We build and service automated workcells for biology laboratories. Staff still carry microplates between the cells by hand, so we need a mobile robot: a wheeled vehicle with an arm and a plate store on board.

1. It carries at least 40 microplates of the ANSI/SLAS 1 footprint, up to 0.25 kg each. At least 20 places must take plates 45 mm high. Staff must be able to reach every place from either long side.
2. It sets plates into nests 750 to 1000 mm above the floor, with the plate's centre up to 500 mm outside either long side.
3. The arm carries 5 kg at a flange to ISO 9409-1-50-4-M6. A held plate must stay held when power fails.
4. The vehicle, with buttons, bumpers and stored plates but without the arm, is at most 950 mm long and 550 mm wide. The whole robot weighs at most 180 kg.
5. It travels at 1 m/s on flat floors with joints up to 3 mm high.
6. It shares aisles with staff. It must stop for a person on any side. A standing person must reach an emergency stop from the front and from both long sides. Someone trapped by the arm must be freed with the drives dead.
7. It runs 5 hours at a mean of 350 W on 48 V. It charges at our existing docks: two sprung contacts 110 mm apart, 426 mm above the floor, 30 A.
8. A spill of 80 ml on its top must not reach the electronics.
9. Our technician replaces one arm joint on site within a working day, with hand tools, and changes the tool's cables without opening the arm.
10. We need 50 a year and will build them ourselves, arm included. We are a machining and sheet-metal shop. There is money for one hard tool, and panels too long for our tumbler are deburred by hand. This is a premium product: uptime comes before price.

# The design

**What the numbers ask for**

The hard cases are the arm stretched out sideways with 5 kg, a full plate store inside a 550 mm width, and a vehicle that must not rock while a plate goes into a nest. Fifty robots a year favours cut sheet, turned parts and sand castings. The one hard tool belongs to whatever part repeats most.

**A store that staff can reach from both sides**

A fixed wall of racks facing the arm would save an axis, but staff could not reach it from either long side. A carousel turns any rack to the arm, or to whoever is loading. It has eight stations. Two racks hold twelve shelves at 39.3 mm pitch and four hold six at 78.6 mm, which makes 48 places, 24 of them for tall plates. Two stations stay free.

A stored plate's outer corner sweeps a radius of 240 mm, so the store needs 480 mm of width. An arm in the middle of a 950 mm vehicle would leave 475 mm at each end, less than the carousel's diameter. The arm therefore stands at one end and the carousel at the other, 427 mm apart, on a cabinet of 792 x 470 mm with its deck at 670 mm.

That leaves 187 mm between the first joint's axis and the plates. The upper arm's lower conduit eye reaches about 200 mm out, so the arm cannot swing that side past full racks. The controller's safe axis limits bar that sector.

**Turning the carousel**

A 120 mm crossed roller ring carries the platter. A stepper motor of 1.2 N m drives it through 18 and 180 teeth of module 1. Forty-eight full plates at 172 mm radius have an inertia of 48 x 0.25 x 0.172² = 0.36 kg m². Allowing as much again for the structure, reaching 90°/s in half a second takes about 2.3 N m, against 9 N m rated at the platter.

Both gears are cut 0.1 mm thin at the tooth. The 0.2 mm of backlash becomes 0.4 mm at a plate's middle. Each shelf gives the plate 0.5 mm a side and has sloped lugs to lead it in.

**Reach and joint torque**

The upper arm is 380 mm and the forearm 420 mm. With the hand pointing down, the wrist stands about 205 mm above the nest, and the fingers carry the plate's centre 188 mm outward. For a nest at 1000 mm the wrist is 302 mm above the shoulder, so the plate reaches √(800² − 302²) + 188 = 929 mm from the first axis. The farther long side, buttons included, lies 335 mm from that axis, which leaves 594 mm outside it.

Arm masses are estimates until parts are weighed.

- Second joint, arm level and straight: 9.81 x (5 x 0.955 + 2.5 x 0.8 + 1.5 x 0.59 + 4 x 0.38 + 3 x 0.19) = 96 N m, against 137 rated.
- Third joint: 42 N m by the same sum, against 67. A load centred 188 mm beside the flange adds up to 4 N m to both.
- Fourth and fifth, with the 5 kg 188 mm to the side: 5 x 9.81 x √(0.155² + 0.188²) = 12 N m plus the wrist's own weight, against 35 and 24.
- Sixth, with 5 kg held 188 mm to the side: 9.2 N m, against 24.
- The first joint lifts nothing. Its 137 N m turns about 7.4 kg m² of arm and load, and some 4 kg m² of its own rotor (0.0004 x 100²), up to 180°/s in 0.26 s.

**Joints that come out whole**

Building each joint straight into its casting would save a flange, but a repair would then mean rebuilding gears on site. Instead each joint is a cartridge, run in on the bench. It holds the output bearing, strain wave gear of 100:1, frameless motor, spring brake, two encoders and drive board. It slides into its housing and is held by M3 screws of class 12.9 under a bright ring that pulls off.

Friction carries the torque. On the largest size, 16 screws x 4 kN x 0.15 x 58 mm radius gives 557 N m, against a peak of 333. Four sizes serve six joints. The brakes hold 200 N m at the second joint, twice the load. Gears, motors, bearings and brakes are bought.

**Cables inside and outside**

Power and bus run through the hollow joints, in tubes of 12 and 7 mm bore, so only a stretch on each axis twists. The tool's cables could go the same way, but changing them would open every joint. They climb outside in a 20.6 mm conduit, held by a clamp, two eyes and a holder at the wrist. Its bends come close to the smallest allowed at the ends of travel, so conduit and cables are wearing parts. A bending test must set when they are changed.

**Holding a plate without power**

A right- and left-hand Tr6 x 1 screw closes two jaws. Its lead angle is about 3°, too flat for the jaws to drive it back. Two pads at 20 N with friction of 0.5 hold 20 N, and a full plate weighs 2.5 N. The fingers sit at the gripper's lower edge, so a plate can be set on a flat surface.

**Standing still while the arm reaches**

Sprung drive wheels would let the cabinet lean with the arm. Each drive wheel shares a rigid rocker with a rear castor, and two castors stand under the arm. With the arm out over its nearer side, about 9 kg m hangs outside the front castor's contact point, and the rest of the robot holds it with 135 kg x 0.136 m = 18 kg m.

There are two costs. The drive wheel sits 160 mm from the pivot and the castor's swivel 104 mm, with 24 mm of trail either way, so the wheel gets only 33 to 44% of the pivot's load. And two pivots with two front castors are still four points, so on a twisted floor one front castor can hang free. With the loaded arm stretched forward, the other then carries up to about 163 kg x 0.25 m / 0.45 m = 91 kg, too much for a castor rated for 80 kg. A 3 mm joint under one wheel is uneven enough, so all four castors are rated for 100 kg each, at a mounting height of 100 mm.

Each 200 W gearmotor gives 12 N m on a 75 mm radius, or 160 N.

**Making fifty a year**

- The three joint housings and two hollow links are A356 sand castings, machined at their seats. A curved closed link could not be milled in one piece.
- Cartridge cases are turned 6061. In motor cases and end shields, the bearing seat and the fit that centres it are cut in one chucking.
- The chassis is welded S235. Skins and doors are 1.5 mm steel, bent and powder coated, with long edges deburred by hand.
- Covers and caps of the arm are sintered nylon, which needs no tool.
- Shelves number 2400 a year, so the one hard tool is their ABS mould.

**Assembly and service**

Cartridges come first, then the arm as a unit. The chassis takes wheels, battery, control tray, frame, load plate, skins, base covers and carousel. The arm goes on after that, and the doors last. Two lift-off doors open the cabinet, and hatches open the drive wheels.

**Check against the brief**

1. Store: met. 48 places, 24 for tall plates, each turned to either side.
2. Reach: met, 594 mm at the worst side and height.
3. Payload and flange: met by calculation in the joints, with 100 N m against 137 at the second. Not yet shown on a twisted floor, where a front castor carries up to 91 kg of its 100 on estimated masses. That sum must be redone with weighed parts, and a stronger castor chosen if it fails. Holding without power: met.
4. Size: met, 827 x 496 mm. A stored plate's corner can pass the rear bumper by 4 mm and would meet a wall first. This stays open: the 12 mm bumper must be at least 5 mm thicker there. Mass: to be weighed, about 158 kg by estimate.
5. Speed: met, 2.5 turns a second x 0.471 m = 1.18 m/s. Floor joints: to be tested, since the two drive tyres together carry only about 410 N, by estimate. From rest, a 75 mm castor needs 14.7 / 34.5 = 0.43 of its load as push to climb 3 mm. This must be worked out against the tyres' grip; if they slip, the rocker's pivot must move toward the drive wheel.
6. Two 270° scanners at opposite corners look all round, 173 mm above the floor; stopping distance is to be tested. Emergency stops: met, with all three 604 mm above the floor, within the 600 to 1700 mm of ISO 13850. Each side stop stands alone on the 62 mm of flat skin beside a door. Laid level on one 88 mm plate with its reset button, it would fit only the base, 128 mm above the floor, too low for a standing person. The reset buttons stay there. Freeing a person: a held key lifts one brake at a time while the drives stay dead; to be tested.
7. Running time: met by calculation, 48 V x 45 Ah x 0.9 / 350 W = 5.6 h with a tenth held in reserve. A battery of 40 Ah would be 3 kg lighter but give only 4.9 h. The larger one is 192 mm tall and ends 12 mm below the tray's screws. Cells that have lost a tenth of their capacity with age leave just 5.0 h, and the battery must then be exchanged. Docking: met, with contacts 32 x 68 mm at the given places and a charge port for 30 A.
8. Spill: the well under the cable opening holds 203 x 96 x 5.5 mm, or 107 ml. The deck's seams and the gap round the carousel's bearing are to be tested. That gap is 1 mm wide and would let a spill run under the deck, so a bead of silicone fills it. Water can also follow the conduit down through the well's side duct into the cabinet. A wiper seal is needed there and isn't in the model yet.
9. Joint exchange within a day: to be tested. Tool cables: met.
10. One hard tool: met. Price: not costed.

**What comes next**

The open tests and changes above hold up the release. The spill comes first: 80 ml poured over the deck, once the silicone round the bearing has set and the well's duct has its wiper seal. Castors and battery are bought to the figures drawn: 100 kg at a mounting height of 100 mm, and 45 Ah in 380 x 200 x 192 mm.

design.py (build123d, millimetres) builds the pieces and their assembly, and ends with product, the parts list, where each made piece names the folder of its shop programs. Its other words: bodies: what moves as one, the first standing still; joins: how the copies of a body hold; joints: a tree, each at 0 in the pose drawn; stops: copies that meet at the end of a range; couples: gears, screws, belts and cables; rolls: how it runs on the floor; order: each copy with the way it comes from, and how far; show: about six seconds of the product at work; along: threaded on before the wire is fixed; yearly: how many are made in a year; spec: the ratings, loads, sizes and flows of such a product; drives: what moves each axis; tools: tool points with their payload; harnesses: wires and cables with their ends, holds and runs, cut to length. Part 1 of 5:

FILE: design.py
"""Mobile laboratory manipulator: a six-axis arm and a microplate carousel on a wheeled cabinet."""
import functools
import math
from collections import defaultdict
from dataclasses import dataclass

from build123d import *


# ---------------------------------------------------------------- stock and threads
SKIN_T, TAG_T, SHEET_T, BRACKET_T, PLATE_T, ARM_PLATE_T, LOAD_T = 1.52, 2.28, 3.04, 4.76, 6.35, 12.7, 15.88
LABEL_T, PAD_T = 0.76, 1.5
GASKET_T, GASKET_GAP = 1.5, 1  # foam, drawn as it is cut; the screws squeeze it by a third, down to solid stops
PITCH = {2: 0.4, 2.5: 0.45, 3: 0.5, 4: 0.7, 5: 0.8, 6: 1, 8: 1.25, 10: 1.5, 12: 1, 16: 1, 20: 1.5, 22: 1, 23: 1, 40: 1.5}
CLEAR = {2: 2.4, 2.5: 2.9, 3: 3.4, 4: 4.5, 5: 5.5, 6: 6.6, 8: 9, 10: 11}
CAP_HEAD = {2: 3.8, 2.5: 4.5, 3: 5.5, 4: 7, 5: 8.5, 6: 10, 8: 13}
CAP_KEY = {2: 1.5, 2.5: 2, 3: 2.5, 4: 3, 5: 4, 6: 5, 8: 6}
FLAT_KEY = {3: 2, 4: 2.5, 5: 3, 6: 4, 8: 5}
NUT = {4: (7, 3.2), 6: (10, 5.2), 10: (16, 8.4)}  # across flats, height
CLINCH_HOLE = 5.4  # for a clinch nut M4
GROMMET_HOLE = 4.5  # wider than the cable
SLIP, TIGHT, LEAD_IN = 0.04, 0.04, 0.4  # play of a pilot, interference of a press fit, chamfer
BOND = CLOSE = 0.02  # play for retaining compound, and of a ground pilot or a dowel

# ---------------------------------------------------------------- cabinet
LENGTH, WIDTH, CORNER = 792, 470, 66
SILL, DECK = 200, 670  # lower and upper edge of the cabinet
LOAD_TOP = DECK - SHEET_T
LOAD_LOW = LOAD_TOP - LOAD_T
LOAD_PLATE = (710, 404)
SEAM_X, DOOR_GAP, RETURN = 268, 1.5, 26  # where doors meet skins; width of the skins' flanges
SKIN_SCREWS = [(378, -110), (378, 110), (290, -217), (290, 217)]
DECK_SCREWS, DOOR_PINS = (120, 344), [(-240, -224), (240, -224)]  # under the platter; under a door's lower flange
POST, POST_BORE, POST_X, POST_Y = 40, 6.8, 330, 180
HANDLE, HANDLE_CUT, HANDLE_MOUTH, HANDLE_FLAP, HANDLE_X, HANDLE_Z = (83, 100), (74, 90), (62, 78), 46, 164, 612
CATCH, CATCH_SCREWS, CATCH_TAB = (46, 14, 14), 34, 170
DOOR_SWITCH, DOOR_SWITCH_AT, DOOR_SWITCH_SCREWS, ACTUATOR_T = (36, 13, 13), (56, -213), 26, 10
OPENING, OPENING_AT = (195, 88), (-132, -96)
WELL, WELL_WALL, WELL_EAR, WELL_SCREWS = (208, 101, 45), 2.5, 4, [(-245, -120), (-245, -72), (-60, -36)]  # under the opening
WELL_WAYS = {"Arm grommet": ((-208, -92), 7.5), "Camera grommet": ((-95, -128), 3.5)}  # place in its floor, cable's diameter
ARM_PLATE, ARM_PLATE_AT, ARM_PLATE_SCREWS = (262, 176), (-201, 87), (232, 148)
DOME_AT, DOME_BASE = (-334, -124), (41, 11)
DECK_CAMERA_AT, DECK_CAMERA_Z, DECK_CAMERA_AIM = (-296, -162), 59, (-20, 14)
PANEL, PANEL_Z, PANEL_SCREWS = (244, 142, 10), 426, (200, 100)
CONTACT, CONTACT_Y, CONTACT_SUNK = (32, 68), 55, 2.5
CONTACT_WASHER = 1.6
BEZEL, BUTTON_PITCH = (88, 40, 2), 42
BUTTON_DEEP = 22
FRONT_BEZEL, SIDE_STOP, SIDE_RESET = (-90, 604), (299, 604), (182, 128)  # along the face, height
ISOLATOR_AT = (50, 577)
RELEASE_KEY = (288, 540)  # on the far side, beside the arm: along the face, height
LABELS = {"Switch plate": ((117, 81), (37, 582)), "Rating plate": ((58, 33), (125, 542)), "Number plate": ((45, 23), (125, 578))}
TRAY, TRAY_TOP, TRAY_FOOT = (560, 300), 410, 28
TRAY_SCREWS = (TRAY[0] + 2 * TRAY_FOOT - 22, 180)
BATTERY, BATTERY_SCREWS, BATTERY_PORTS = (380, 200, 192), (404, 150), dict(power=-160, charge=-120, bus=-15)
# cable holes; none lies where the battery slides out, toward the near door
CHASSIS_WAYS, CHASSIS_WAY_D = [(-70, 130), (45, 130), *((i * 235, k * 157) for i in (-1, 1) for k in (-1, 1))], 32
WELL_DUCT = ((-112, -24), (44, 26), 45)  # the conduit slides out of the well through it, below the gear: y and z, its bore, length
CLAMP_X, CLAMP_REACH, CLAMP_EAR = -110, 23, 6  # holds its end under the near frame rail
# controls on the tray: size, place, sockets, grams, what is bought
CONTROLS = {
    "Distributor": ((130, 50, 40), (-200, 105), 4, 450, "fused DC distributor 58 V: 35 A drives, 10 A converter, 5 A arm logic"),
    "Contactor unit": ((130, 70, 65), (-35, 100), 5, 900, "two safety contactors in series 48 V 50 A, coils 24 V, outputs fused 15, 15 and 5 A, with braking resistor"),
    "Converter": ((130, 60, 40), (-200, 10), 3, 600, "DC converter 48 V to 24 V 240 W, outputs fused 3 and 7.5 A"),
    "Wheel drive": ((140, 80, 35), (135, 100), 5, 550, "two-axis servo drive 48 V 15 A with 24 V logic supply, safe stop inputs, brake and encoder outputs and CAN"),
    "Arm controller": ((140, 90, 60), (-190, -95), 7, 2400,
                       "robot arm controller 48 V 15 A with 24 V logic supply, safe stop inputs, safe axis limits, safe brake output, brake release input and braking chopper; "
                       "electronic fuses: drives 6.5 A (25 A for 2 s), logic, brakes and tool 1 A, release 0.2 A"),
    "Safety controller": ((250, 80, 55), (35, 5), 16, 700, "two-channel safety controller 24 V 6 W with speed monitor and Ethernet switch, outputs limited to 1 A"),
    "Computer": ((330, 90, 55), (85, -95), 15, 2800, "fanless industrial computer 24 V 45 W with radio, CAN and outputs limited to 1 A"),
}
SOCKET_PITCH, SOCKET_HIGH, SOCKET_ROW = 22, 6, 27

# ---------------------------------------------------------------- chassis
CHASSIS_LOW = SILL - PLATE_T
BASE_INSET, BASE_LOW, BASE_TOP, BUMPER, HATCH_X = 6, 52, 163, (12, 38), 105  # above the covers, a groove runs all round
BASE_X, BASE_Y = LENGTH / 2 - BASE_INSET, WIDTH / 2 - BASE_INSET
STRIP, SIDE_STRIP, END_STRIP, STRIP_LEAD, STRIP_CABLE = 10, 340, 150, 55, 3.5
WHEEL_D, WHEEL_W, TRACK = 150, 38, 410
CASTOR_XS, CASTOR_Y, CASTOR_H, CASTOR_D, CASTOR_TRAIL = (-310, 264), 160, 100, 75, 24
CASTOR_HOLES, CASTOR_T, CASTOR_PAD = 48, 4, 68
BRIDGE_X, BRIDGE_Y, BRIDGE_WEB, BRIDGE_CORNER = (255, 372), 211, 250, 42
# The scanners stand at opposite corners of the groove's back walls, so each sees along one side and one end
NECK, NECK_LOW = (342, 181), 140
SCANNER, SCANNER_HEAD, SCANNER_SCREWS = (80, 50), (64, 85), 50  # width and height of body and head; it scans 67 above its base
LEDGE_GAP, LEDGE_TAB, LEDGE_SCREWS, COVER_SCREWS = 6, 19, ((-215, 0, 215), (-85, 85)), (13, 45)
# The pivots lie under the carousel: 270 N m holds the nose down, so the tyres slip (2.5 m/s2) long before it lifts (4.3 m/s2)
SWING_Y, PIVOT_X, PIVOT_D, PIVOT_HUB, PIVOT_SPAN = 172, 160, 12, (30, 66), 80
PIVOT_Y = NECK[1] + BRACKET_T - PIVOT_SPAN / 2  # middle of the pivot's hub
SWING, SWING_STOP, STOP_BUFFER = 3, 40, (16.2, 24, 1.5)  # degrees each way; the stop pin's height over the pivot; bore, seat and rim of its buffer
GEARMOTOR, GEARMOTOR_PCD, AXLE_D = (60, 165), 52, 14

# ---------------------------------------------------------------- carousel
CAROUSEL_X, CAROUSEL_TURN, STATIONS = 166, -1, 8
PLATTER_D, PLATTER_TOP, PLATTER_RIM = 408, 703, 21
PLATTER_T, PLATTER_WALL, SLEW_HUB = 8, 12, 78
CROWN, CROWN_HOLE, CROWN_Z = 216, 130, 1228  # across its flats; its opening; its underside
COLUMN, RACK_R, RACK_SCREWS = 20, 86, (44, 491)
FOOT_BLOCK, BLOCK_SCREW = (12, 42), 34  # side and height of the two blocks that brace a column's foot; height of their screws
RACK_W, RACK_T, RACK_FLANGE, RACK_WINDOW = 70, 2.28, 16, (10, 26)  # the flanges lie along the borders of the station; a window's edges, from the middle
RACK_H, RACK_END_T, RACK_END_SCREWS, HEEL = CROWN_Z - PLATTER_TOP - 1, 9.53, 32, 31  # heel: half the width of what stands against the upright
RACK_TOP, RACK_TOE, RACK_FORK = (150, 86), (12, 74), 46  # the top's reach and width; the foot's toe; the width of its fork
RAIL, RAIL_W, RAIL_SCREWS, RAIL_PLAY = (92, 191), 14, (106, 178), 0.3  # a rack's forked foot slides along the rail, which aims it
SHELF_TIP, SHELF_FIRST, SHELF_PITCH, SHELF_W, SHELF_T = 207, 25, 39.3, 91, 3
SHELF_POCKET, SHELF_LUG, SHELF_LUGS = 86.5, (12, 3), (44, 106)  # ANSI/SLAS 1 microplate, 85.48 wide; a lug's length and height; their places
SHELF_RIB, SHELF_SCREWS, SHELF_DROP = (20, 2, 4, 34), 46, 1.5  # a rib's length on top (the microplate's stop), width, rise, and length below
SHELF_BOSS, SHELF_PILOT = (6, 12.5), (2.5, 2.25, 11)  # bosses and their drafted holes for thread-forming screws 3
# A microplate may come down 0 to 4 off its stop: the cone, inside its skirt, draws it home into a slot of 2.2
SHELF_PIN, SHELF_CONE = 5.7, (7, 1, 3.5)  # from the stop; the cone's base, tip and height
TAG, TAG_Z = (18, 10), -6
RACKS = {0: 12, 1: 6, 3: 6, 4: 12, 5: 6, 7: 6}  # station: shelves
SLEW = dict(bore=55, outer=120, width=15, race=85, inner_pcd=65, outer_pcd=105)
SLEW_SEAT = LOAD_TOP - 2  # a pilot recess centres the slewing ring; with the bridge's dowels and bore it holds the gears' centres to 0.1
SLEW_TEETH, PINION_TEETH, GEAR_Z, GEAR_W = 180, 18, 638, 10  # module 1
PINION_HUB, PINION_FLAT = (15, 8), 3.5
SLEW_CENTRES = (SLEW_TEETH + PINION_TEETH) / 2
MOTOR_SEAT, MOTOR_PILOT, MOTOR_HOLES, MOTOR_FEET, HOME_R = 624, 38.1, 47.14, 168, 58  # NEMA 23

# ---------------------------------------------------------------- arm
ARM_AT = (-252, 87)
SHOULDER_HIGH, UPPER_ARM, FOREARM, WRIST_TO_FLANGE = 220, 380, 420, 155
POSE = (-3, -14, 127.5, 0, 89, 0)  # from the arm pointing straight up
LIMITS = (360, 135, 150, 360, 180, 360)
FOOT_D, FOOT_PCD, FOOT_LUG, SOCKET_Y, SOCKET_Z = 154, 138, 13, -64, 16
WALL, RING_T, SEAM_GAP = 4.5, 1.2, 0.5
WRIST_D, WRIST_SPIGOT, LIGHT_RING, CHANNEL_R, TEACH_KEY_TURN = 72, 69, (66, 4), 32.6, -60
FLANGE = dict(pcd=50, pilot=63, recess=31.5, deep=6.2)  # ISO 9409-1-50-4-M6
CONDUIT_D = 20.6


@dataclass(frozen=True)
class Rear:
    """What the joints of one class share behind the motor"""
    name: str
    tube: tuple  # seat, bore, journal, the encoder ring's seat
    steady: tuple  # the rotor shaft's bore; outside and width of the bearing in it that steadies the tube
    bearing: tuple  # name, bore, outside, width
    brake: tuple  # diameter, height, flat, screw circle, N m, grams
    board: float
    pads: float  # radius of the motor's solder pads
    socket: tuple  # kind, distance from the axis, shift toward its mouth
    tight: float  # interference at the rotor shaft's ground ends
    lead_hole: float  # in the end shield, for the motor's leads
    encoder: tuple  # diameter of the nonius rings, radius of their readers
    play: tuple  # of the tube bearing's seat in the rotor shaft and of the tube's journal, before the brake's hub is pressed on over them


@dataclass
class Joint:
    """One size of joint cartridge; z runs inward from the output face"""
    size: int
    od: float
    skin: float  # the housing's diameter at its seam
    band: float  # width of the seam ring
    rear: Rear
    bearing: tuple  # inner ring's diameter and height, nose, outer ring's height
    output: tuple  # screw circle, count, thread, the link's web
    cup: tuple  # pitch circle, length to the spline, spline's width, pilot
    boss: tuple  # diameter, bore, screw circle, count, thread, length of its screws (class 12.9)
    case: tuple  # screw circle, thread, screw length, engagement
    motor: tuple  # outside, stack, end winding, air gap's diameter, rotor's bore, rim
    body: tuple  # motor case's diameter, its flange's length, extra front wall, shield's thread
    mount: tuple  # middle of the seam ring, screw circle of the mounting flange, count of its M3 screws (class 12.9)
    ratings: tuple  # reducer's rated and peak N m, motor's N m and amps
    grams: tuple  # spline, flexspline, wave generator, stator, rotor, output bearing

    def __post_init__(self):
        width = self.rear.bearing[3]
        self.spline = self.bearing[1] + self.cup[1]
        self.front = self.spline + self.cup[2]
        self.front_bearing = self.front + 2 + self.body[2]
        self.stack = self.front_bearing + width + 2.6
        self.stack_end = self.stack + self.motor[1]
        self.rear_bearing = self.stack_end + 2.8
        self.shield = self.stack_end + self.motor[2] + 1.6
        self.brake = self.rear_bearing + width + 1
        self.brake_end = self.brake + self.rear.brake[1]
        self.board = self.brake_end + SPACER
        self.end = self.board + BOARD_T + READER + OUTPUT_CODE_RING
        self.mouth = self.mount[0] - self.band / 2 + 0.4
        self.flange = self.mouth + 3  # the screws' heads lie under the seam ring
        self.face = self.flange + MOUNT_T
        self.spigot = max(self.skin - 2 * RING_T, self.mount[1] + CAP_HEAD[3] + 0.1)


SPACER, BOARD_T, CASE_SCREWS, CASE_PLAY, RATIO = 5, 1.6, 8, 0.1, 100
READER, CODE_RING, OUTPUT_CODE_RING = 1.4, 3, 4  # from the board to an encoder ring, which clears its reader by 0.4; the rings' heights
TUBE_SEAL, TUBE_FLAT, TUBE_SHORT = 3, (0.3, 2.8), 0.4  # length of the seal between cable tube and rotor; depth and length of the tube's flat; its end inside the ring
# At 4 kN a screw, the flanges hold 555, 330, 185 and 160 N m by friction: 1.6 times the peak or the brake's torque at least.
MOUNT_T, MOUNT_SCREW, MOUNT_COLLAR = 4, 12, 14  # the flange; length of its screws; the cast collar that takes their threads
SEAT_RELIEF, INDEX_HOLE = 0.4, 3.1  # behind a cartridge's shoulder, so that only its flange bears; for a dowel 3 that clocks what a pilot centres
CORD, O_GROOVE = 1, (1.3, 0.75)  # O-rings of the grease room; width and depth of their grooves
TAB_T, TAB_TURN, TAB_TIE = 0.91, -35, (4.5, -4.4)  # the tab on a board's screw to which its bus is tied
BUS_D, FORE_BUS_D, SIGNALS_D = 3.1, 2.9, 2.1  # the bundles inside the arm
BUNDLES = {1: BUS_D, 2: BUS_D, 3: BUS_D, 4: FORE_BUS_D, 5: FORE_BUS_D, 6: SIGNALS_D}
PLUG_PAIR, PAIR_AT, PAIR_TIE = (10.1, 7.1), (-13, -9.5, 19.5), 2  # cradle for Micro-Fit 2x3; its middle and its tie, from the holder's screw
LARGE = Rear("L", (19, 12, 15, 14), (19, 21, 4), ("6805", 25, 37, 7), (62, 12, 26, 53, 2, 190), 80, 35, ("Micro-Fit", 30, 0), 0.04, 7.5, (44, 18.5), (SLIP, SLIP))
SMALL = Rear("S", (10, 7, 10, 9), (11, 12, 8), ("6802", 15, 24, 5), (42, 9, 17.5, 35, 0.5, 65), 56, 23, ("Nano-Fit", 20, 2), 0.03, 5.8, (29, 11.25), (0, 0.07))
SIZE_32 = Joint(32, 110, 123, 11, LARGE, (76, 17, 90, 21), (64, 10, 5, 8), (81.3, 23.8, 14, 88), (52, 26, 40, 8, 8, 16), (100, 5, 50, 7.5),
                (85, 23, 5.5, 63, 51, 2.2), (98, 15, 0, 3), (35, 116, 16), (137, 333, 2, 11.5), (445, 115, 267, 465, 191, 850))
SIZE_25 = Joint(25, 85, 100, 9, LARGE, (56, 15, 67, 18), (47, 10, 4, 7), (63.5, 21.8, 10, 66), (40, 21, 30, 8, 6, 12), (75, 4, 45, 6),
                (70, 18, 5, 51, 40, 2), (82, 12, 0, 3), (31, 91.5, 12), (67, 157, 1.25, 8.2), (210, 64, 126, 274, 112, 450))
SIZE_20 = Joint(20, 70, 86, 9, SMALL, (45, 13, 56, 15), (36, 6, 4, 5), (50.8, 21.3, 7.5, 54), (32, 16, 24, 8, 5, 10), (62, 3, 40, 4.5),
                (60, 10, 4.5, 43, 33, 1.8), (68, 15, 4, 2), (47, 77, 8), (40, 82, 0.5, 5.5), (130, 44, 84, 140, 54, 270))
SIZE_17 = Joint(17, 60, 76, 9, SMALL, (38, 12, 48, 14), (30, 6, 4, 5), (43.2, 21.4, 6.5, 46), (27.2, 12, 19, 6, 5, 10), (54, 3, 35, 4.5),
                (50, 14, 4, 35, 26, 1.6), (58, 10, 0, 2), (28.5, 67, 8), (24, 54, 0.42, 4.4), (75, 30, 45, 114, 49, 190))
# each axis: its size, and how far its output face lies from the point where the module's two axes cross
AXES = {1: (SIZE_32, 182), 2: (SIZE_32, 110), 3: (SIZE_25, 104), 4: (SIZE_20, 144), 5: (SIZE_17, 85.5), 6: (SIZE_17, 127.5)}
BRAKE_LEAD_ANGLE = 45

# Modules: the pitch joint's mouth looks toward -x, the roll joint's toward -z. The sections fan round the inner corner:
# inner x, z, outer x, z, half width, share of the widest line, fullness inside and outside.
MODULES = {
    "Shoulder": dict(roll=1, pitch=2, cover=42, runout=2, screws=((-17, 42), (47, 39)), rows=[
        (-62, -157, 62, -157, 62, .5, 2, 2), (-61.5, -128, 61.5, -128, 61.5, .5, 2, 2), (-60, -94, 62, -85, 60, .5, 2, 2),
        (-61, -79, 78, -42, 63, .5, 2, 2.3), (-62, -72, 78, 5, 65, .5, 2, 2.7), (-64, -68, 48, 45, 65, .5, 2, 2.7),
        (-67, -65, 0, 64, 65, .5, 2, 2.3), (-73, -62, -45, 64, 63.5, .5, 2, 2), (-85, -61.5, -85, 61.5, 61.5, .5, 2, 2)]),
    "Elbow": dict(roll=4, pitch=3, cover=27, runout=5, screws=((0, 32), (31, 0)), rows=[
        (-43, -106, 43, -106, 43, .5, 2, 2), (-44, -84, 44, -76, 44, .5, 2, 2), (-46, -68, 46, -36, 45, .5, 2, 2.1),
        (-48, -60, 45, 4, 47, .5, 2, 2.3), (-51, -55, 28, 34, 48.5, .5, 2, 2.4), (-56, -52, -8, 49, 50, .5, 2, 2.2),
        (-67, -50, -48, 50.5, 50.5, .5, 2, 2), (-82, -50, -82, 50, 50, .5, 2, 2)]),
    "Wrist": dict(roll=6, pitch=5, cover=19, runout=2, screws=((5, 31), (38, 0)), rows=[
        (-38, -108, 38, -108, 38, .5, 2, 2), (-38, -80, 38, -80, 38, .5, 2, 2), (-38, -60, 39, -52, 38, .5, 2, 2),
        (-39, -50, 45, -24, 39, .5, 2, 2.2), (-40, -46, 45, 4, 40, .5, 2, 2.5), (-42, -42, 28, 28, 40, .5, 2, 2.6),
        (-45, -40, -2, 38, 39, .5, 2, 2.3), (-53, -38, -35, 38, 38, .5, 2, 2), (-66, -38, -66, 38, 38, .5, 2, 2)]),
}
# Links run along z and lie on the -x side: z, inner and outer offset, half width, offset of the widest line, fullness inside and outside.
UPPER_ROWS = [(0, 40, 212, 62.5, 70, 2, 2), (25, 43, 192, 60, 74, 2, 2), (50, 56, 163, 55, 88, 2, 2.3), (80, 71, 156, 51, 107, 2.2, 2.3),
              (120, 71, 156, 48, 113, 2.2, 2.2), (255, 72, 150, 41, 111, 2.2, 2.2), (305, 72, 149, 41, 107, 2.2, 2.2),
              (338, 60, 152, 44, 90, 2, 2.1), (360, 47, 165, 48, 74, 2, 2), (380, 44, 174, 50.5, 70, 2, 2)]
FORE_ROWS = [(116, -22, 36, 28, 7, 2, 2), (142, -8, 54, 34, 23, 2, 2), (168, 18, 75, 32, 46, 2, 2), (200, 31, 89, 31, 60, 2, 2),
             (255, 50, 101, 29, 75, 2, 2), (315, 63, 109, 29, 86, 2, 2), (360, 61, 109, 31, 85, 2, 2), (388, 51, 112, 34, 73, 2, 2),
             (404, 39, 124, 37, 59, 2, 2), (420, 36, 134, 38.5, 55, 2, 2)]
SADDLE_END = 38  # the upper arm's saddle over the shoulder ends blunt, this far from J2
SADDLE_GAP = {2: 5, 3: 3.5, 4: 3.5, 5: 3.5}  # from a housing's seam to the link's saddle; the shoulder swells under its saddle
BULB = [(43, 97), (43, 125), (40.5, 155), (31, 178)]  # radius and z of the forearm's bulb round J4
CAPS = {2: (102, 157, -4), 3: (76, 139, 18), 4: (52, 178, 0), 5: (60, 106, 6)}  # axis: diameter, distance from the crossing, tilt
PLUG_HUBS = (2, 4)  # the two tails of a link meet in a plug pair under these caps
STRAPS = {"Lower strap": ("upper arm", 116), "Upper strap": ("upper arm", 272), "Elbow strap": ("forearm", 206), "Wrist strap": ("forearm", 362)}
# An eye's stand-off from the link, and its swivel. The two straps between have open rests, so that J4 can wind the conduit round the forearm
STRAP_EYES = {"Lower strap": (31, (6, 4)), "Wrist strap": (31, (3, -15))}
STRAP_W, STRAP_REST = 15, (10, 30)  # the rest's height and width
EYE_W, EYE_WALL = 16, 3
HOLDER_TURN, HOLDER_EYE, HOLDER_SWIVEL = -70, (57, -81), (-26, 14)  # the conduit ends on the wrist: its way round J6; its radius and z
HOLDER_T, HOLDER_SADDLE, HOLDER_SCREWS = 3, (-93, -73), (30, (-78, -88))  # the saddle's z; its screws' way round from the eye, and their z
PAWL, BARB = (12, 6, 0.8), (0.7, 0.5, 1.2)  # two pawls in its eye: length, width, slits; their barbs' height, crest and lead-in

# ---------------------------------------------------------------- tool: z leaves the flange, the fingers point along x
TOOL_T, TOOL_TAIL, TOOL_W, TOOL_WINGS = 6, -80, 64, 100
TOOL_INDEX_HOLE = 6.1  # the flange's dowel 6 only clocks the plate, which the pilot centres
TOOL_TIE_AT = (-58, -122)  # where the cables are tied to the tool plate, and which way they run
GRIPPER_X, GRIPPER_HALF, GRIPPER_H, GRIPPER_WALL = (8, 78), 55, 38, 6
GRIPPER_HUMP, GRIPPER_SLOT = (40, -10), 10  # the body rises beside the flange, from this x to this z; the slot for the jaws
LID_RELIEF = 1  # the lid's lip ends this far short of the slot, clear of the fillets of the jaws' necks
GRIPPER_FLOOR, MOUNT_FOOT = TOOL_T + 4, 7
SCREW_AT, RODS, GRIP_MOTOR_X, GRIP_MOTOR_Y = (48, 26), [(62, 3), (62, 35)], 27.9, 7.5  # the gears' pitch circles stand 0.1 apart
GRIP_TEETH, GRIP_HUB = (32, 48), 8  # module 0.5
JAW_Y, JAW_W, JAW_OPEN, JAW_SHUT = 35, 14, 12.5, -25.5
GUSSET_X, GUSSET_TOP, GUSSET_W, GUSSET_WALLS = (89, 122), 6, 18, (5, 3.5)  # the finger's bracket; its back and its two gussets
GUSSET_SCREWS, GUSSET_HOLE = (13, 26), (102, 28, 9)
FINGER_X, FINGER_H, FINGER_SCREWS, FINGER_PAD = (94, 208), 10, (101, 115), 36
FINGER_Z = 42  # a microplate hangs 4 below the gripper
GRIPPER_SCREWS = [(x, y) for x in (19, 33) for y in (-45, 45)]
CHEEK_SCREWS = [(11, 13), (11, 35), (75, -4), (75, 14)]
LID_SCREWS = [(11, -24), (11, 0), (11, 24)]
CAMERA, CAMERA_X, CAMERA_SCREWS = (60, 50, 24), -50, [(-44, 18), (-72, -18)]


# ================================================================ features
UP = (Align.CENTER, Align.CENTER, Align.MIN)
DOWN = (Align.CENTER, Align.CENTER, Align.MAX)
FLIP = Rot(180, 0, 0)
FACING = {"+x": Rot(0, 90, 0), "-x": Rot(0, -90, 0), "+y": Rot(-90, 0, 0), "-y": Rot(90, 0, 0), "+z": Rot(0, 0, 0), "-z": FLIP}


def at(x, y, z, facing="+z"):
    return Pos(x, y, z) * FACING[facing]


def circle_of(pcd, count, z=0.0, start=0.0, facing="+z"):
    return [Rot(0, 0, start + 360 * k / count) * at(pcd / 2, 0, z, facing) for k in range(count)]


def grid_of(size, z=0.0, centre=(0, 0), facing="+z"):
    return [at(centre[0] + i * size[0] / 2, centre[1] + k * size[1] / 2, z, facing) for i in (-1, 1) for k in (-1, 1)]


def outline(corners):
    """A face through corners (x, y); a third number rounds that corner or, if negative, chamfers it."""
    points, edges, ends = [Vector(c[0], c[1]) for c in corners], [], []
    for k, (corner, p) in enumerate(zip(corners, points)):
        size = corner[2] if len(corner) > 2 else 0
        back, on = (points[k - 1] - p).normalized(), (points[(k + 1) % len(points)] - p).normalized()
        half = math.radians(back.get_angle(on)) / 2
        leg = size / math.tan(half) if size > 0 else -size
        a, b = p + back * leg, p + on * leg
        ends.append((a, b))
        if size > 0:
            edges.append(Edge.make_three_point_arc(a, p + (back + on).normalized() * (size / math.sin(half) - size), b))
        elif size:
            edges.append(Edge.make_line(a, b))
    edges += [Edge.make_line(a[1], b[0]) for a, b in zip(ends, ends[1:] + ends[:1]) if (a[1] - b[0]).length > 1e-6]
    face = Face(Wire(edges))
    return face if face.normal_at().Z > 0 else -face


def both_sides(half):
    """Corners on one side of y = 0, and their mirror images."""
    return half + [(c[0], -c[1], *c[2:]) for c in half[::-1]]


def turned(profile, mode=Mode.ADD):
    """Revolves corners (diameter, z) about z."""
    revolve(Plane.XZ * outline([(c[0] / 2, *c[1:]) for c in profile]), Axis.Z, mode=mode)


def sleeve(bore, outside, z0, z1, edge=0.0):
    return [(bore, z0, -edge * bool(bore)), (outside, z0, -edge), (outside, z1, -edge), (bore, z1, -edge * bool(bore))]


def folded(line, t, radius):
    """The section of a bent sheet that lies to the left of the line; radius is the inner one."""
    points = [Vector(*p) for p in line]
    ways = [(b - a).normalized() for a, b in zip(points, points[1:])]
    right, left = [], []
    for p, a, b in zip(points, ways[:1] + ways, ways + ways[-1:]):
        q, turn = p + Vector(-a.Y - b.Y, a.X + b.X) * (t / (1 + a.dot(b))), round(a.cross(b).Z, 6)
        right.append((p.X, p.Y, turn and radius + t * (turn > 0)))
        left.append((q.X, q.Y, turn and radius + t * (turn < 0)))
    return outline(right + left[::-1])


def prism(face, axis, start, end, mode=Mode.ADD):
    """Extrudes a section drawn in (y, z), (x, z) or (x, y) along x, y or z."""
    plane, way = {"x": (Plane.YZ, Vector(1, 0, 0)), "y": (Plane.XZ, Vector(0, 1, 0)), "z": (Plane.XY, Vector(0, 0, 1))}[axis]
    extrude(Pos(way * start) * (plane * face), end - start, dir=way, mode=mode)


def oblong(size, radius=0.0, centre=(0, 0)):
    return outline([(centre[0] + i * size[0] / 2, centre[1] + k * size[1] / 2, radius) for i, k in ((-1, -1), (1, -1), (1, 1), (-1, 1))])


def block(x, y, z, mode=Mode.ADD):
    with Locations((sum(x) / 2, sum(y) / 2, sum(z) / 2)):
        Box(abs(x[1] - x[0]), abs(y[1] - y[0]), abs(z[1] - z[0]), mode=mode)


def bosses(places, d, high, mode=Mode.ADD):
    with Locations(*places):
        Cylinder(d / 2, high, align=UP, mode=mode)


def holes(places, d, depth):
    with Locations(*places):
        Cylinder(d / 2, depth, align=DOWN, mode=Mode.SUBTRACT)


def blind_threads(places, d, depth):
    """A thread, and the tap drill's hole two pitches deeper."""
    holes(places, d, depth)
    holes(places, round(d - PITCH[d] + 0.001, 1 if d > 3 else 2), depth + 2 * PITCH[d])


def countersinks(places, d, depth):
    """For ISO 10642 heads, 2.24 d across."""
    holes(places, CLEAR[d], depth)
    with Locations(*[p * Pos(0, 0, 0.5) for p in places]):
        Cone(d / 2, 1.12 * d + 0.5, 0.62 * d + 0.5, align=DOWN, mode=Mode.SUBTRACT)


def hexagon(across):
    return outline([(across / math.sqrt(3) * math.cos(k * math.pi / 3), across / math.sqrt(3) * math.sin(k * math.pi / 3)) for k in range(6)])


def gear_outline(module, teeth):
    """Involute teeth of 20 degrees, the first on +x, with a backlash of a tenth of the module."""
    pitch = module * teeth / 2
    base, root, tip = pitch * math.cos(math.radians(20)), pitch - 1.25 * module, pitch + module
    involute = lambda r: math.tan(a := math.acos(min(base / r, 1))) - a
    half = lambda r: (math.pi / 2 - 0.1) / teeth + involute(pitch) - involute(r)
    spot = lambda r, k, side: Vector(r, 0).rotate(Axis.Z, math.degrees(2 * math.pi * k / teeth + side * half(r)))
    low, edges = max(base, root), []
    for k in range(teeth):
        for side in (-1, 1):
            edges.append(Edge.make_three_point_arc(spot(low, k, side), spot(pitch, k, side), spot(tip, k, side)))
            if low > root:
                edges.append(Edge.make_line(spot(root, k, side), spot(low, k, side)))
        edges += [Edge.make_line(spot(tip, k, -1), spot(tip, k, 1)), Edge.make_line(spot(root, k, 1), spot(root, k + 1, -1))]
    face = Face(Wire(edges))
    return face if face.normal_at().Z > 0 else -face


def round_piece(profile):
    with BuildPart() as piece:
        turned(profile)
    return piece.part


# ================================================================ sculpted bodies
def section(row):
    """The closed outline of a row, symmetric about y = 0."""
    xa, za, xb, zb, half, mid, inner, outer = row
    points = []
    for angle in range(0, 361, 15):
        c, s = math.cos(math.radians(angle)), math.sin(math.radians(angle % 360))
        n = inner if c > 0 else outer
        reach = (abs(c) ** n + abs(s) ** n) ** (-1 / n)
        t = mid - c * reach * (mid if c > 0 else 1 - mid)
        points.append(Vector(xa + t * (xb - xa), half * s * reach, za + t * (zb - za)))
    across, along = Vector(0, half, 0) * math.radians(15), Vector(xb - xa, 0, zb - za) * math.radians(15)
    ways = [(across, along * mid), (along * (1 - mid), -across), (-across, along * (mid - 1)), (along * -mid, across)]
    return Wire([Edge.make_spline(points[6 * k:6 * k + 7], ways[k], parameters=list(range(7)), scale=False) for k in range(4)])


def even(rows, count):
    """Rows at even steps, on curves that pass through the given ones and never overshoot them."""
    steps = [max(math.dist(a[:2], b[:2]), math.dist(a[2:4], b[2:4]), abs(a[4] - b[4])) for a, b in zip(rows, rows[1:])]
    rates = [[(v - u) / h for u, v in zip(a, b)] for a, b, h in zip(rows, rows[1:], steps)]
    slopes = [rates[0], *([2 * p * q / (p + q) if p * q > 0 else 0 for p, q in zip(a, b)] for a, b in zip(rates, rates[1:])), rates[-1]]
    out = []
    for i in range(count):
        s, k = i * sum(steps) / (count - 1), 0
        while k < len(steps) - 1 and s > steps[k]:
            s, k = s - steps[k], k + 1
        t, h = s / steps[k], steps[k]
        out.append([(1 + 2 * t) * (1 - t) ** 2 * a + t * (1 - t) ** 2 * h * p + t * t * (3 - 2 * t) * b + t * t * (t - 1) * h * q
                    for a, b, p, q in zip(rows[k], rows[k + 1], slopes[k], slopes[k + 1])])
    return out


def lofted(rows, count):
    return Solid.make_loft([section(row) for row in even(rows, count)])


def inset(row, wall):
    xa, za, xb, zb, half, mid, *fullness = row
    long = math.dist((xa, za), (xb, zb))
    dx, dz = wall * (xb - xa) / long, wall * (zb - za) / long
    return (xa + dx, za + dz, xb - dx, zb - dz, half - wall, (mid * long - wall) / (long - 2 * wall), *fullness)


def link_rows(rows, wall=0.0):
    return [inset((-a, z, -b, z, half, (mid - a) / (b - a), *fullness), wall) for z, a, b, half, mid, *fullness in rows]


def hub_end(row, way):
    """Rows that close a link round its hub, from the tip inward."""
    xa, z, xb, _, half, mid, *fullness = row
    xm, out = xa + mid * (xb - xa), []
    for angle in range(3, 90, 8):
        f, high = math.sin(math.radians(angle)), z + way * half * math.cos(math.radians(angle))
        out.append((xm + (xa - xm) * f, high, xm + (xb - xm) * f, high, half * f, mid, *fullness))
    return out


# ================================================================ joint cartridges
def case_screws(j, z, facing="-z"):
    return circle_of(j.case[0], CASE_SCREWS, z, 0, facing)


def mount_screws(j, z):
    return circle_of(j.mount[1], j.mount[2], z, 180 / j.mount[2], "-z")


def mount_dowel(j, z):
    return circle_of(j.mount[1], 1, z, 90, "-z")


def mount_flange(j):
    """Its corners, from the front to the back."""
    return [(j.od - CASE_PLAY, j.flange), (j.spigot, j.flange, -0.3), (j.spigot, j.face, -0.3), (j.od - CASE_PLAY, j.face)]


def mount_holes(j):
    holes(mount_screws(j, j.flange), CLEAR[3], MOUNT_T)
    holes(mount_dowel(j, j.flange), 3, MOUNT_T)


def o_ring_groove(j, z, into):
    """Round a pilot, in the face at z."""
    return sleeve(j.cup[3] + 0.4, j.cup[3] + 0.4 + 2 * O_GROOVE[0], *sorted((z, z + into * O_GROOVE[1])))


def o_ring_place(z, into):
    return Pos(0, 0, z + into * (O_GROOVE[1] - CORD / 2))


def o_ring(j):
    """Drawn round; the faces squeeze it by a quarter."""
    with BuildPart() as ring:
        Torus((j.cup[3] + 1 + CORD) / 2, CORD / 2)
    return ring.part


def shield_screws(j, z):
    return circle_of((j.body[0] + j.motor[0]) / 2, 4, z, 22.5)


def output_screws(j, z):
    return circle_of(j.output[0], j.output[1], z, 0, "-z")


def output_dowel(j, z):
    return circle_of(j.output[0], 1, z, 180 / j.output[1])


def cup_screws(j, z):
    return circle_of(j.boss[2], j.boss[3], z, 15)


def brake_screws(rear, z):
    return circle_of(rear.brake[3], 2, z, 90)


def board_screws(rear, z):
    return circle_of(rear.brake[3], 3, z)


def case_seat(j):
    return j.front + j.case[3] - j.case[2]


def winding_radius(j):
    return (j.motor[0] / 2 - j.motor[5] + j.motor[3] / 2 + 1.3) / 2


def gear_case_profile(j):
    plain = sleeve(j.cup[3], j.od - CASE_PLAY, j.bearing[3], j.spline, 0.3)
    return plain[:2] + mount_flange(j) * (j.face < j.spline) + plain[2:]


def gear_case(j):
    with BuildPart() as case:
        turned(gear_case_profile(j))
        holes(case_screws(j, j.bearing[3]), CLEAR[j.case[1]], j.cup[1])
        if j.face < j.spline:
            mount_holes(j)
    return case.part


def winding_groove(j):
    """Between the front bearing's boss and the case's wall: inner and outer diameter, floor, top of the boss."""
    return j.rear.bearing[2] + 6, j.motor[0] - 2 * j.motor[5] + 1, j.stack - j.motor[2] - 1, j.front_bearing + j.rear.bearing[3]


def motor_case_profile(j):
    seat, (_, room, _, boss) = j.rear.bearing[2], winding_groove(j)
    floor, flange = j.front + 1.2, j.front + j.body[1]
    return [(seat - 3, floor), (j.cup[3], floor), (j.cup[3], j.front, -0.3), (j.od - CASE_PLAY, j.front, -0.3), *mount_flange(j) * (j.face > j.front),
            (j.od - CASE_PLAY, flange, -0.3), (j.body[0], flange), (j.body[0], j.shield), (j.motor[0], j.shield, -0.3), (j.motor[0], j.stack), (room, j.stack), (room, boss),
            (seat + BOND, boss, -0.3), (seat + BOND, j.front_bearing), (seat - 3, j.front_bearing)]


def motor_case(j):
    with BuildPart() as case:
        turned(motor_case_profile(j))
        turned(sleeve(*winding_groove(j)), Mode.SUBTRACT)
        blind_threads(case_screws(j, j.front), j.case[1], j.case[3] + 1.6 * PITCH[j.case[1]])
        blind_threads(shield_screws(j, j.shield), j.body[3], 6.5)
        if j.face > j.front:
            mount_holes(j)
    return case.part


def end_shield_profile(j):
    _, _, seat, width = j.rear.bearing
    lip = j.rear_bearing + width + 0.2  # the shield seats on the case, not on the bearing
    return [(seat, j.rear_bearing, -0.3), (seat + 6, j.rear_bearing), (seat + 6, j.shield - 1), (j.motor[0] - SLIP, j.shield - 1, -0.3),
            (j.motor[0] - SLIP, j.shield), (j.body[0], j.shield), (j.body[0], j.brake, -0.3), (seat - 3, j.brake), (seat - 3, lip), (seat, lip)]


def end_shield(j):
    with BuildPart() as shield:
        turned(end_shield_profile(j))
        holes(shield_screws(j, j.brake), j.body[3] + 0.2, 6)
        holes(brake_screws(j.rear, j.brake), 2.5, 6)
        holes([Pos(-winding_radius(j), 0, j.brake)], j.rear.lead_hole, 6)
    return shield.part


def lead_liner(rear):
    return round_piece(sleeve(rear.lead_hole - 0.8, rear.lead_hole - SLIP, -5.2 if rear is LARGE else -4.2, 0, 0.1))


def rotor_shaft_profile(j):
    _, journal, _, width = j.rear.bearing
    bore, steady, deep = j.rear.steady
    end, seat, low, top = journal - 1 + j.rear.tight, j.motor[4] - SLIP, j.front_bearing + width, j.board - READER
    return [(bore, j.spline), (end, j.spline, -0.3), (end, j.front), (journal + 0.01, j.front), (journal + 0.01, low), (journal + 2.5, low),
            (journal + 2.5, j.stack - 2), (seat, j.stack - 2, -LEAD_IN), (seat, j.stack_end + 2, -LEAD_IN), (journal + 2.5, j.stack_end + 2),
            (journal + 2.5, j.rear_bearing), (journal + 0.01, j.rear_bearing), (journal + 0.01, j.brake + 1), (end, j.brake + 1), (end, top, -0.3),
            (steady + j.rear.play[0], top, -0.2), (steady + j.rear.play[0], top - deep), (bore, top - deep)]


def cable_tube_profile(j):
    """Pressed into the output ring; it runs in a seal and a bearing of the rotor. Its last shoulder sets the absolute encoder's gap."""
    d, bore, journal, ring = j.rear.tube
    seat, shoulder, top = j.bearing[1] + 2, j.end - OUTPUT_CODE_RING, j.end - TUBE_SHORT
    return [(bore, 0.3, -0.5), (d + 3, 0.3), (d + 3, 1.5), (d + CLOSE, 1.5), (d + CLOSE, seat), (journal - j.rear.play[1], seat + 1), (journal - j.rear.play[1], shoulder),
            (ring - CLOSE, shoulder), (ring - CLOSE, top, -0.2), (bore, top, -0.2)]


def tube_flat(rear):
    """Its distance from the axis, toward -x."""
    return rear.tube[3] / 2 - TUBE_FLAT[0]


def cable_tube(j):
    with BuildPart() as tube:
        turned(cable_tube_profile(j))
        block((-10, -tube_flat(j.rear)), (-5, 5), (j.end - TUBE_SHORT - TUBE_FLAT[1], j.end), Mode.SUBTRACT)
    return tube.part


def tube_mouth(rear):
    """Lines the tube's end with a round lip; z = 0 is that end."""
    _, bore, _, ring = rear.tube
    return round_piece([(bore - 1, -4), (bore + TIGHT, -4, -0.2), (bore + TIGHT, 0), (ring - 0.2, 0), (ring - 0.2, 1), (bore - 1, 1, 1.2)])


def make_bus_tab():
    """About the board's screw; the tie goes round its neck."""
    x, y = TAB_TIE
    with BuildPart() as tab:
        prism(outline([(-1.2, -1.8), (1.5, y - 1.5), (x + 1.8, y - 1.5), (x + 1.8, y - 2.5), (x + 3.5, y - 2.5, 0.5), (x + 3.5, y + 2.5, 0.5), (x + 1.8, y + 2.5),
                       (x + 1.8, y + 1.5), (2.3, y + 1.5), (2.3, 0)]), "z", 0, TAB_T)
        bosses([Pos()], 5.2, TAB_T)
        holes([Pos(0, 0, TAB_T)], 2.7, TAB_T)
    return tab.part


def tube_seal(rear):
    """Keeps the reducer's grease out of the hollow rotor shaft."""
    d, seat = rear.tube[2], rear.bearing[1] - 1
    return round_piece([(d + 1, TUBE_SEAL), (seat, TUBE_SEAL, -0.3), (seat, 0), (seat - 1.4, 0), (seat - 1.4, 2), (d + 2, 2), (d + 1, 0.3), (d - rear.play[1], 0.6)])


def tube_bush(rear):
    return round_piece(sleeve(rear.tube[2] + 0.01, rear.steady[1] + CLOSE, -rear.steady[2], 0, 0.2))


def tube_bearing_ring(rear, inner):
    bore, (_, outside, width) = rear.tube[2], rear.steady
    race = bore + 0.32 * (outside - bore)
    return round_piece(sleeve(bore, race, -width, 0, 0.2) if inner else sleeve(race + 0.1, outside, -width, 0, 0.2))


def seam_ring_profile(j):
    return sleeve(j.spigot + 0.1, j.spigot + 2 * RING_T, j.mouth, j.mouth + j.band, 0.3)


def output_outer_ring(j):
    inner, _, nose, high = j.bearing
    with BuildPart() as ring:
        turned([(inner + 6, 3), (nose, 3, -0.5), (nose, case_seat(j)), (j.od - CASE_PLAY, case_seat(j), -0.3), (j.od - CASE_PLAY, high), (j.cup[3] - CLOSE, high),
                (j.cup[3] - CLOSE, high + 1, -0.3), (j.cup[0] + 1, high + 1), (j.cup[0] + 1, j.bearing[1]), (inner + 0.1, j.bearing[1]), (inner + 0.1, 5.5), (inner + 6, 5.5)])
        turned(o_ring_groove(j, high, -1), Mode.SUBTRACT)
        holes(case_screws(j, case_seat(j)), CLEAR[j.case[1]], high)
    return ring.part


def output_inner_ring(j):
    d, high, tube = j.bearing[0], j.bearing[1], j.rear.tube[0]
    with BuildPart() as ring:
        turned([(tube, 1.5), (tube + 3.5, 1.5), (tube + 3.5, 0), (d - SLIP, 0, -LEAD_IN), (d - SLIP, high),
                (j.boss[1] - CLOSE, high), (j.boss[1] - CLOSE, high + 2.5, -0.3), (tube, high + 2.5)])  # the spigot centres the flexspline
        holes(output_screws(j, 0), j.output[2], high - 2)
        holes(cup_screws(j, high), j.boss[4], j.boss[5] - 1)
        holes(output_dowel(j, 5), 3, 5)
    return ring.part


def lip_seal(j):
    d = j.bearing[0]
    return round_piece([(d + 1.5, 3), (d + 6, 3), (d + 6, 5.5), (d + 4, 5.5), (d + 4, 4), (d + 2.5, 4), (d + 1, 5.3), (d - SLIP, 5)])


def circular_spline(j):
    pilot, bore = j.cup[3] - CLOSE, j.cup[0] + 0.2
    with BuildPart() as spline:
        turned([(bore, j.spline - 1), (pilot, j.spline - 1, -0.3), (pilot, j.spline), (j.od - CASE_PLAY, j.spline, -0.3), (j.od - CASE_PLAY, j.front, -0.3),
                (pilot, j.front), (pilot, j.front + 1, -0.3), (bore, j.front + 1)])
        turned(o_ring_groove(j, j.spline, 1), Mode.SUBTRACT)
        turned(o_ring_groove(j, j.front, -1), Mode.SUBTRACT)
        holes(case_screws(j, j.spline), CLEAR[j.case[1]], j.cup[2])
    return spline.part


def flexspline(j):
    z, d = j.bearing[1], j.cup[0]
    with BuildPart() as cup:
        turned([(j.boss[1], z), (j.boss[0], z), (j.boss[0], z + 1), (d, z + 1, 1), (d, j.front), (d - 1.2, j.front), (d - 1.2, z + 1.6, 0.4),
                (j.boss[0], z + 1.6), (j.boss[0], z + 3), (j.boss[1], z + 3)])
        holes(cup_screws(j, z + 3), CLEAR[j.boss[4]], 3)
    return cup.part


def wave_generator(j):
    bore, d, nose = j.rear.bearing[1] - 1, j.cup[0] - 1.4, j.spline - TUBE_SEAL - 0.5
    return round_piece([(bore, nose, -0.3), (bore + 8, nose), (bore + 8, j.spline + 2), (0.72 * d, j.spline + 2), (0.72 * d, j.spline),
                        (d, j.spline, -0.5), (d, j.front, -0.5), (bore, j.front, -0.3)])


def stator(j):
    d, _, winding, gap, _, rim = j.motor
    low, top = j.stack - winding, j.stack_end + winding
    with BuildPart() as stack:
        turned([(gap, j.stack), (gap + 2.6, j.stack), (gap + 2.6, low, -1), (d - 2 * rim, low, -1), (d - 2 * rim, j.stack), (d - SLIP, j.stack, -0.3),
                (d - SLIP, j.stack_end), (d - 2 * rim, j.stack_end), (d - 2 * rim, top, -1), (gap + 2.6, top, -1), (gap + 2.6, j.stack_end), (gap, j.stack_end)])
        with Locations(*circle_of(gap, 18, j.stack)):
            Box(2, 1.2, j.motor[1], align=UP, mode=Mode.SUBTRACT)
    return stack.part


def rotor(j):
    return round_piece(sleeve(j.motor[4], j.motor[3] - 1.2, j.stack - 2, j.stack_end + 2, 0.3))


def ball_ring(rear, inner):
    _, bore, outside, width = rear.bearing
    race = bore + 0.32 * (outside - bore)
    return round_piece(sleeve(bore, race, 0, width, 0.3) if inner else sleeve(race + 0.1, outside, 0, width, 0.3))


def brake_body(rear):
    d, high, flat, pcd = rear.brake[:4]
    hub = rear.bearing[1] + 4
    with BuildPart() as body:
        turned([(hub + 1, 0), (d, 0), (d, high, -0.5), (hub + 1, high), (hub + 1, 3.6), (pcd - 6, 3.6), (pcd - 6, 1.4), (hub + 1, 1.4)])
        block((-d, -flat), (-d, d), (0, high), Mode.SUBTRACT)
        holes(brake_screws(rear, high), CLEAR[2.5], high)
        holes(brake_screws(rear, high), 5, high - 6.2)
        holes(board_screws(rear, high), 2.5, 7)
        holes(circle_of(d - 4, 1, high, BRAKE_LEAD_ANGLE), 8, high - 2)  # the coil's leads rise here
    return body.part


def brake_disc(rear):
    bore, hub, d = rear.bearing[1] - 1, rear.bearing[1] + 4, rear.brake[3] - 7
    return round_piece([(bore, 1, -0.3), (hub, 1), (hub, 1.6), (d, 1.6), (d, 3.4), (hub, 3.4), (hub, rear.brake[1] + 0.5), (bore, rear.brake[1] + 0.5)])


def motor_encoder_ring(rear):
    return round_piece(sleeve(rear.bearing[1] - 1 + rear.tight + SLIP, rear.encoder[0], -CODE_RING, 0, 0.2))


def ring_set_screw(r):
    return at(-r, 0, -1.6, "-x")

def output_encoder_ring(rear):
    """The tracks lie on the underside of a steel hub, whose set screw bears on the tube's flat."""
    with BuildPart() as ring:
        turned(sleeve(rear.tube[3], rear.encoder[0], -OUTPUT_CODE_RING, 0, 0.1))
        holes([ring_set_screw(rear.encoder[0] / 2)], 2, rear.encoder[0] / 2)
    return ring.part


def drive_board(rear):
    with BuildPart() as board:
        Cylinder(rear.board / 2, BOARD_T, align=UP)
        holes([Pos(0, 0, BOARD_T)], rear.tube[0] + 1.5, BOARD_T)
        holes(board_screws(rear, BOARD_T), 2.7, BOARD_T)
        if rear is LARGE:  # the sockets' pegs, and the motor's leads
            holes([Pos(1.7, side * rear.socket[1], BOARD_T) for side in (-1, 1)], 3, BOARD_T)
            holes([Pos(-rear.pads, 6 * k, BOARD_T) for k in (-1, 0, 1)], 2.15, BOARD_T)
        else:
            holes([Pos(rear.socket[2] + 3.7, side * rear.socket[1] + y, BOARD_T) for side in (-1, 1) for y in (-2.5, 2.5)], 1.7, BOARD_T)
    return board.part


# ================================================================ module housings and covers
def seat(axis):
    """A cartridge's place in its module."""
    reach = AXES[axis][1]
    return at(-reach, 0, 0, "+x") if axis in (2, 3, 5) else Pos(0, 0, -reach)


def cover_seat(name, lift=0.0):
    return Rot(0, 45, 0) * Pos(0, 0, MODULES[name]["cover"] + lift)


def cover_screws(name, lift=0.0):
    return [cover_seat(name, lift) * Pos(x, side * y) for x, y in MODULES[name]["screws"] for side in ((-1, 1) if y else (1,))]


@functools.cache
def module_skin(name, wall=0.0):
    return lofted([inset(row, wall) for row in MODULES[name]["rows"]], 30)


@functools.cache
def module_room(name):
    """The cored room; it narrows at both mouths, where the seats are bored."""
    m = MODULES[name]
    roll, pitch = ((AXES[m[k]][0].skin - AXES[m[k]][0].od) / 2 + 2.5 for k in ("roll", "pitch"))
    with BuildPart() as room:
        add(lofted([inset(row, wall) for row, wall in zip(m["rows"], (roll, roll - 0.5, 6, 5, 5, 5, 5.5, pitch, pitch))], 30))
        holes(cover_screws(name, 8), 9, 19)
        j = AXES[m["pitch"]][0]
        end = j.face + MOUNT_COLLAR
        collar = [(j.od - 7, j.mouth - 9), (j.skin + 9, j.mouth - 9), (j.skin + 9, end + m["runout"]), (j.od + 8, end + m["runout"]), (j.od - 7, end - 2)]
        add(seat(m["pitch"]) * Rot(0, 0, 10) * round_piece(collar), mode=Mode.SUBTRACT)
    return room.part


def bore_steps(j):
    """Diameter and depth (as the cartridge's z) of the seat, and of the room behind it."""
    shoulder = j.front + j.body[1]
    return [(j.od, shoulder + SEAT_RELIEF), (j.body[0] + 0.6, j.brake + 4)] if j.od - j.body[0] < 6 else [(j.od, shoulder)]


def holder_screws(lift=0.0):
    turn, levels = HOLDER_SCREWS
    return [Rot(0, 0, HOLDER_TURN + turn) * at(SIZE_17.skin / 2 + lift, 0, z, "+x") for z in levels]


def housing(name):
    m = MODULES[name]
    with BuildPart() as body:
        add(module_skin(name))
        bosses([cover_seat(name)], 300, 80, Mode.SUBTRACT)
        for axis in (m["roll"], m["pitch"]):
            j = AXES[axis][0]
            steps = bore_steps(j)
            inside = [corner for (d, z), (later, _) in zip(steps, steps[1:] + [(0, 0)]) for corner in ((d, z), (later, z))]
            add(seat(axis) * Rot(0, 0, 10) * round_piece([(0, j.mouth - 9), (j.skin + 9, j.mouth - 9), (j.skin + 9, j.mouth + j.band), (j.spigot, j.mouth + j.band),
                                                          (j.spigot, j.face), (j.od, j.face, -LEAD_IN), *inside]), mode=Mode.SUBTRACT)
        add(module_room(name), mode=Mode.SUBTRACT)
        for axis in (m["roll"], m["pitch"]):
            j = AXES[axis][0]
            blind_threads([seat(axis) * p for p in mount_screws(j, j.face)], 3, MOUNT_SCREW - MOUNT_T + 1)
            holes([seat(axis) * p for p in mount_dowel(j, j.face)], INDEX_HOLE, 5)
        blind_threads(cover_screws(name), 3, 6.5)
        if name == "Wrist":
            blind_threads(holder_screws(), 3, 4.4)
    return body.part


def cover(name):
    with BuildPart() as room:
        add(module_skin(name, 2.5))
        bosses(cover_screws(name, -1), 9.5, 40, Mode.SUBTRACT)
    with BuildPart() as shell:
        add(module_skin(name))
        bosses([cover_seat(name, GASKET_GAP)], 300, 80, Mode.INTERSECT)
        add(room.part, mode=Mode.SUBTRACT)
        bosses(cover_screws(name), 5.6, GASKET_GAP)
        holes(cover_screws(name, 3), CLEAR[3], 3)
        bosses(cover_screws(name, 3), 6.2, 40, Mode.SUBTRACT)
        if name == "Wrist":  # its screws stand close to the rim, so their counterbores open outward
            for place in cover_screws(name, 3):
                spot = (cover_seat(name).inverse() * place).position
                with Locations(place * Rot(0, 0, 90 * round(math.atan2(spot.Y, spot.X) / (math.pi / 2)))):
                    Box(10, 6.2, 40, align=(Align.MIN, Align.CENTER, Align.MIN), mode=Mode.SUBTRACT)
    return shell.part


def gasket(name):
    """Drawn flat on its own origin."""
    slab = cover_seat(name) * Face.make_rect(300, 300)
    rim, opening = (cover_seat(name).inverse() * (slab & solid).faces()[0] for solid in (module_skin(name, 1), module_room(name)))
    with BuildPart() as ring:
        prism(rim, "z", 0, GASKET_T)
        prism(opening, "z", 0, GASKET_T, Mode.SUBTRACT)
        holes([cover_seat(name).inverse() * p for p in cover_screws(name, GASKET_T)], 5.8, GASKET_T)
    return ring.part


# ================================================================ links and caps
def hub(axis):
    """A cartridge's place on the link that its output turns against."""
    return {2: Pos(), 3: Pos(0, 0, UPPER_ARM), 4: FLIP, 5: Pos(0, 0, FOREARM)}[axis] * seat(axis)


def cap_seat(axis, lift=0.0):
    """In the hub's coordinates, looking outward."""
    _, reach, tilt = CAPS[axis]
    return Pos(0, 0, AXES[axis][1] - reach) * Rot(0, tilt, 0) * at(0, 0, -lift, "-z")


def cap_screws(j, z):
    return circle_of(j.output[0], 2, z, 90, "-z")


def cap_screw_length(axis):
    return max(n for n in (16, 20, 25, 30, 35, 40) if n <= CAPS[axis][1] - AXES[axis][1] - AXES[axis][0].output[3] + 4)


def cap_opening(axis):
    return CAPS[axis][0] - (7 if axis == 4 else 12)


def hub_pocket(j):
    """From the cable hole outward: the pilot for the output ring, and the room for the gear."""
    return [(j.rear.tube[0] + 2, -j.output[3], -LEAD_IN), (j.rear.tube[0] + 2, 0), (j.bearing[0], 0), (j.bearing[0], 2, -LEAD_IN), (j.od + 1.5, 2),
            (j.od + 1.5, j.mouth - SEAM_GAP, -LEAD_IN)]


def bulb(wall=0.0, longer=0.0):
    points = [Vector(r - wall, 0, z) for r, z in BULB]
    ends = [points[-1], points[-1] + Vector(-longer / 2, 0, longer), Vector(0, 0, points[-1].Z + longer), Vector(0, 0, points[0].Z), points[0]]
    edges = [Edge.make_spline(points), *(Edge.make_line(a, b) for a, b in zip(ends, ends[1:]) if a != b)]
    return Rot(0, 0, 10) * Solid.revolve(Face(Wire(edges)), 360, Axis.Z)


@functools.cache
def link_skin(first, wall=0.0):
    """The upper arm (first axis 2) or the forearm (4), before its hubs are cut."""
    rows = link_rows(UPPER_ROWS if first == 2 else FORE_ROWS, wall)
    if first == 2:
        return lofted(hub_end(rows[0], -1) + rows + hub_end(rows[-1], 1)[::-1], 44)
    return lofted(rows + hub_end(rows[-1], 1)[::-1], 34).fuse(bulb(wall, 3))


def saddle(axis):
    """The diameter to which a link is milled round the housing."""
    return AXES[axis][0].skin + 2 * SADDLE_GAP[axis]


def cap_flat(axis):
    """How wide the cap's face is milled."""
    return 64 if axis == 4 else CAPS[axis][0] + 50


@functools.cache
def link_room(first):
    with BuildPart() as room:
        add(link_skin(first, WALL))
        for axis in (first, first + 1):
            j = AXES[axis][0]
            bosses([hub(axis) * Pos(0, 0, -j.output[3]) * Rot(0, 0, 10)], j.od + 11, 120, Mode.SUBTRACT)
            bosses([hub(axis) * Pos(0, 0, j.mouth - 5) * Rot(0, 0, 10)], saddle(axis) + 2 * WALL, 120, Mode.SUBTRACT)
            bosses([hub(axis) * cap_seat(axis, -4) * Rot(0, 0, 10)], cap_flat(axis) + 9, 70, Mode.SUBTRACT)
            bosses([hub(axis) * cap_seat(axis, -8) * Rot(0, 0, 10)], cap_opening(axis), 12)
    return room.part


def link(first):
    with BuildPart() as body:
        add(link_skin(first))
        for axis in (first, first + 1):
            j = AXES[axis][0]
            pocket = [(0, -j.output[3] - 1), (j.rear.tube[0] + 2, -j.output[3] - 1), *hub_pocket(j)[1:], (saddle(axis), j.mouth - SEAM_GAP), (saddle(axis), 110), (0, 110)]
            add(hub(axis) * Rot(0, 0, 10) * round_piece(pocket), mode=Mode.SUBTRACT)
            bosses([hub(axis) * cap_seat(axis) * Rot(0, 0, 10)], cap_flat(axis), 70, Mode.SUBTRACT)
        if first == 2:
            j, face = AXES[first]
            block((j.mouth - SEAM_GAP - face, 0), (-j.skin, j.skin), (0, SADDLE_END), Mode.SUBTRACT)
        add(link_room(first), mode=Mode.SUBTRACT)
        for axis in (first, first + 1):
            j, web = AXES[axis][0], AXES[axis][0].output[3]
            holes([hub(axis) * p for p in output_screws(j, -web)], CLEAR[j.output[2]], web)
            holes([hub(axis) * p for p in cap_screws(j, -web) + [holder_seat(axis)] * (axis in PLUG_HUBS)], 3, web)
            holes([hub(axis) * p for p in output_dowel(j, 0)], INDEX_HOLE, web)
    return body.part


def cap(axis):
    j, d = AXES[axis][0], CAPS[axis][0]
    web, head = -j.output[3], -j.output[3] + 4.5 - cap_screw_length(axis)
    spigot = cap_opening(axis) - 1.6
    with BuildPart() as lid:
        bosses(cap_screws(j, web), 7, 60)
        bosses(cap_screws(j, head + 2), 9, 30)
        bosses([cap_seat(axis, GASKET_GAP + 1)], d + 60, 70, Mode.SUBTRACT)
        add(cap_seat(axis, GASKET_GAP) * round_piece([(0, 0.5), (spigot - 4, 0.5), (spigot - 4, -4), (spigot, -4, -0.6), (spigot, 0), (d, 0), (d, 2, 1.5),
                                                      (0.55 * d, 3.5, 60), (0, 3.5)]))
        holes(cap_screws(j, head), CLEAR[3], 60)
        bosses(cap_screws(j, head), 6.2, 30, Mode.SUBTRACT)
    return lid.part


def cap_gasket(axis):
    return round_piece(sleeve(cap_opening(axis) - 1, CAPS[axis][0] - 1, 0, GASKET_T))


def web_grommet(j, bundle=BUS_D):
    """Grips the bundle on the joint's axis, in the cable hole of a hub."""
    d, web = j.rear.tube[0] + 2, -j.output[3]
    return round_piece([(d - 2.5, -0.5), (d, -0.5), (d, web), (d + 4, web), (d + 4, web - 1.2), (bundle, web - 1.2, 1), (bundle, web + 3)])


def holder_seat(axis):
    """On a hub's web, between two of its screws, looking outward, with x along the upper arm or across the forearm."""
    pcd, count, _, web = AXES[axis][0].output
    return Rot(0, 0, 180) * at(*Vector(pcd / 2, 0, -web).rotate(Axis.Z, -180 / count), "-z")
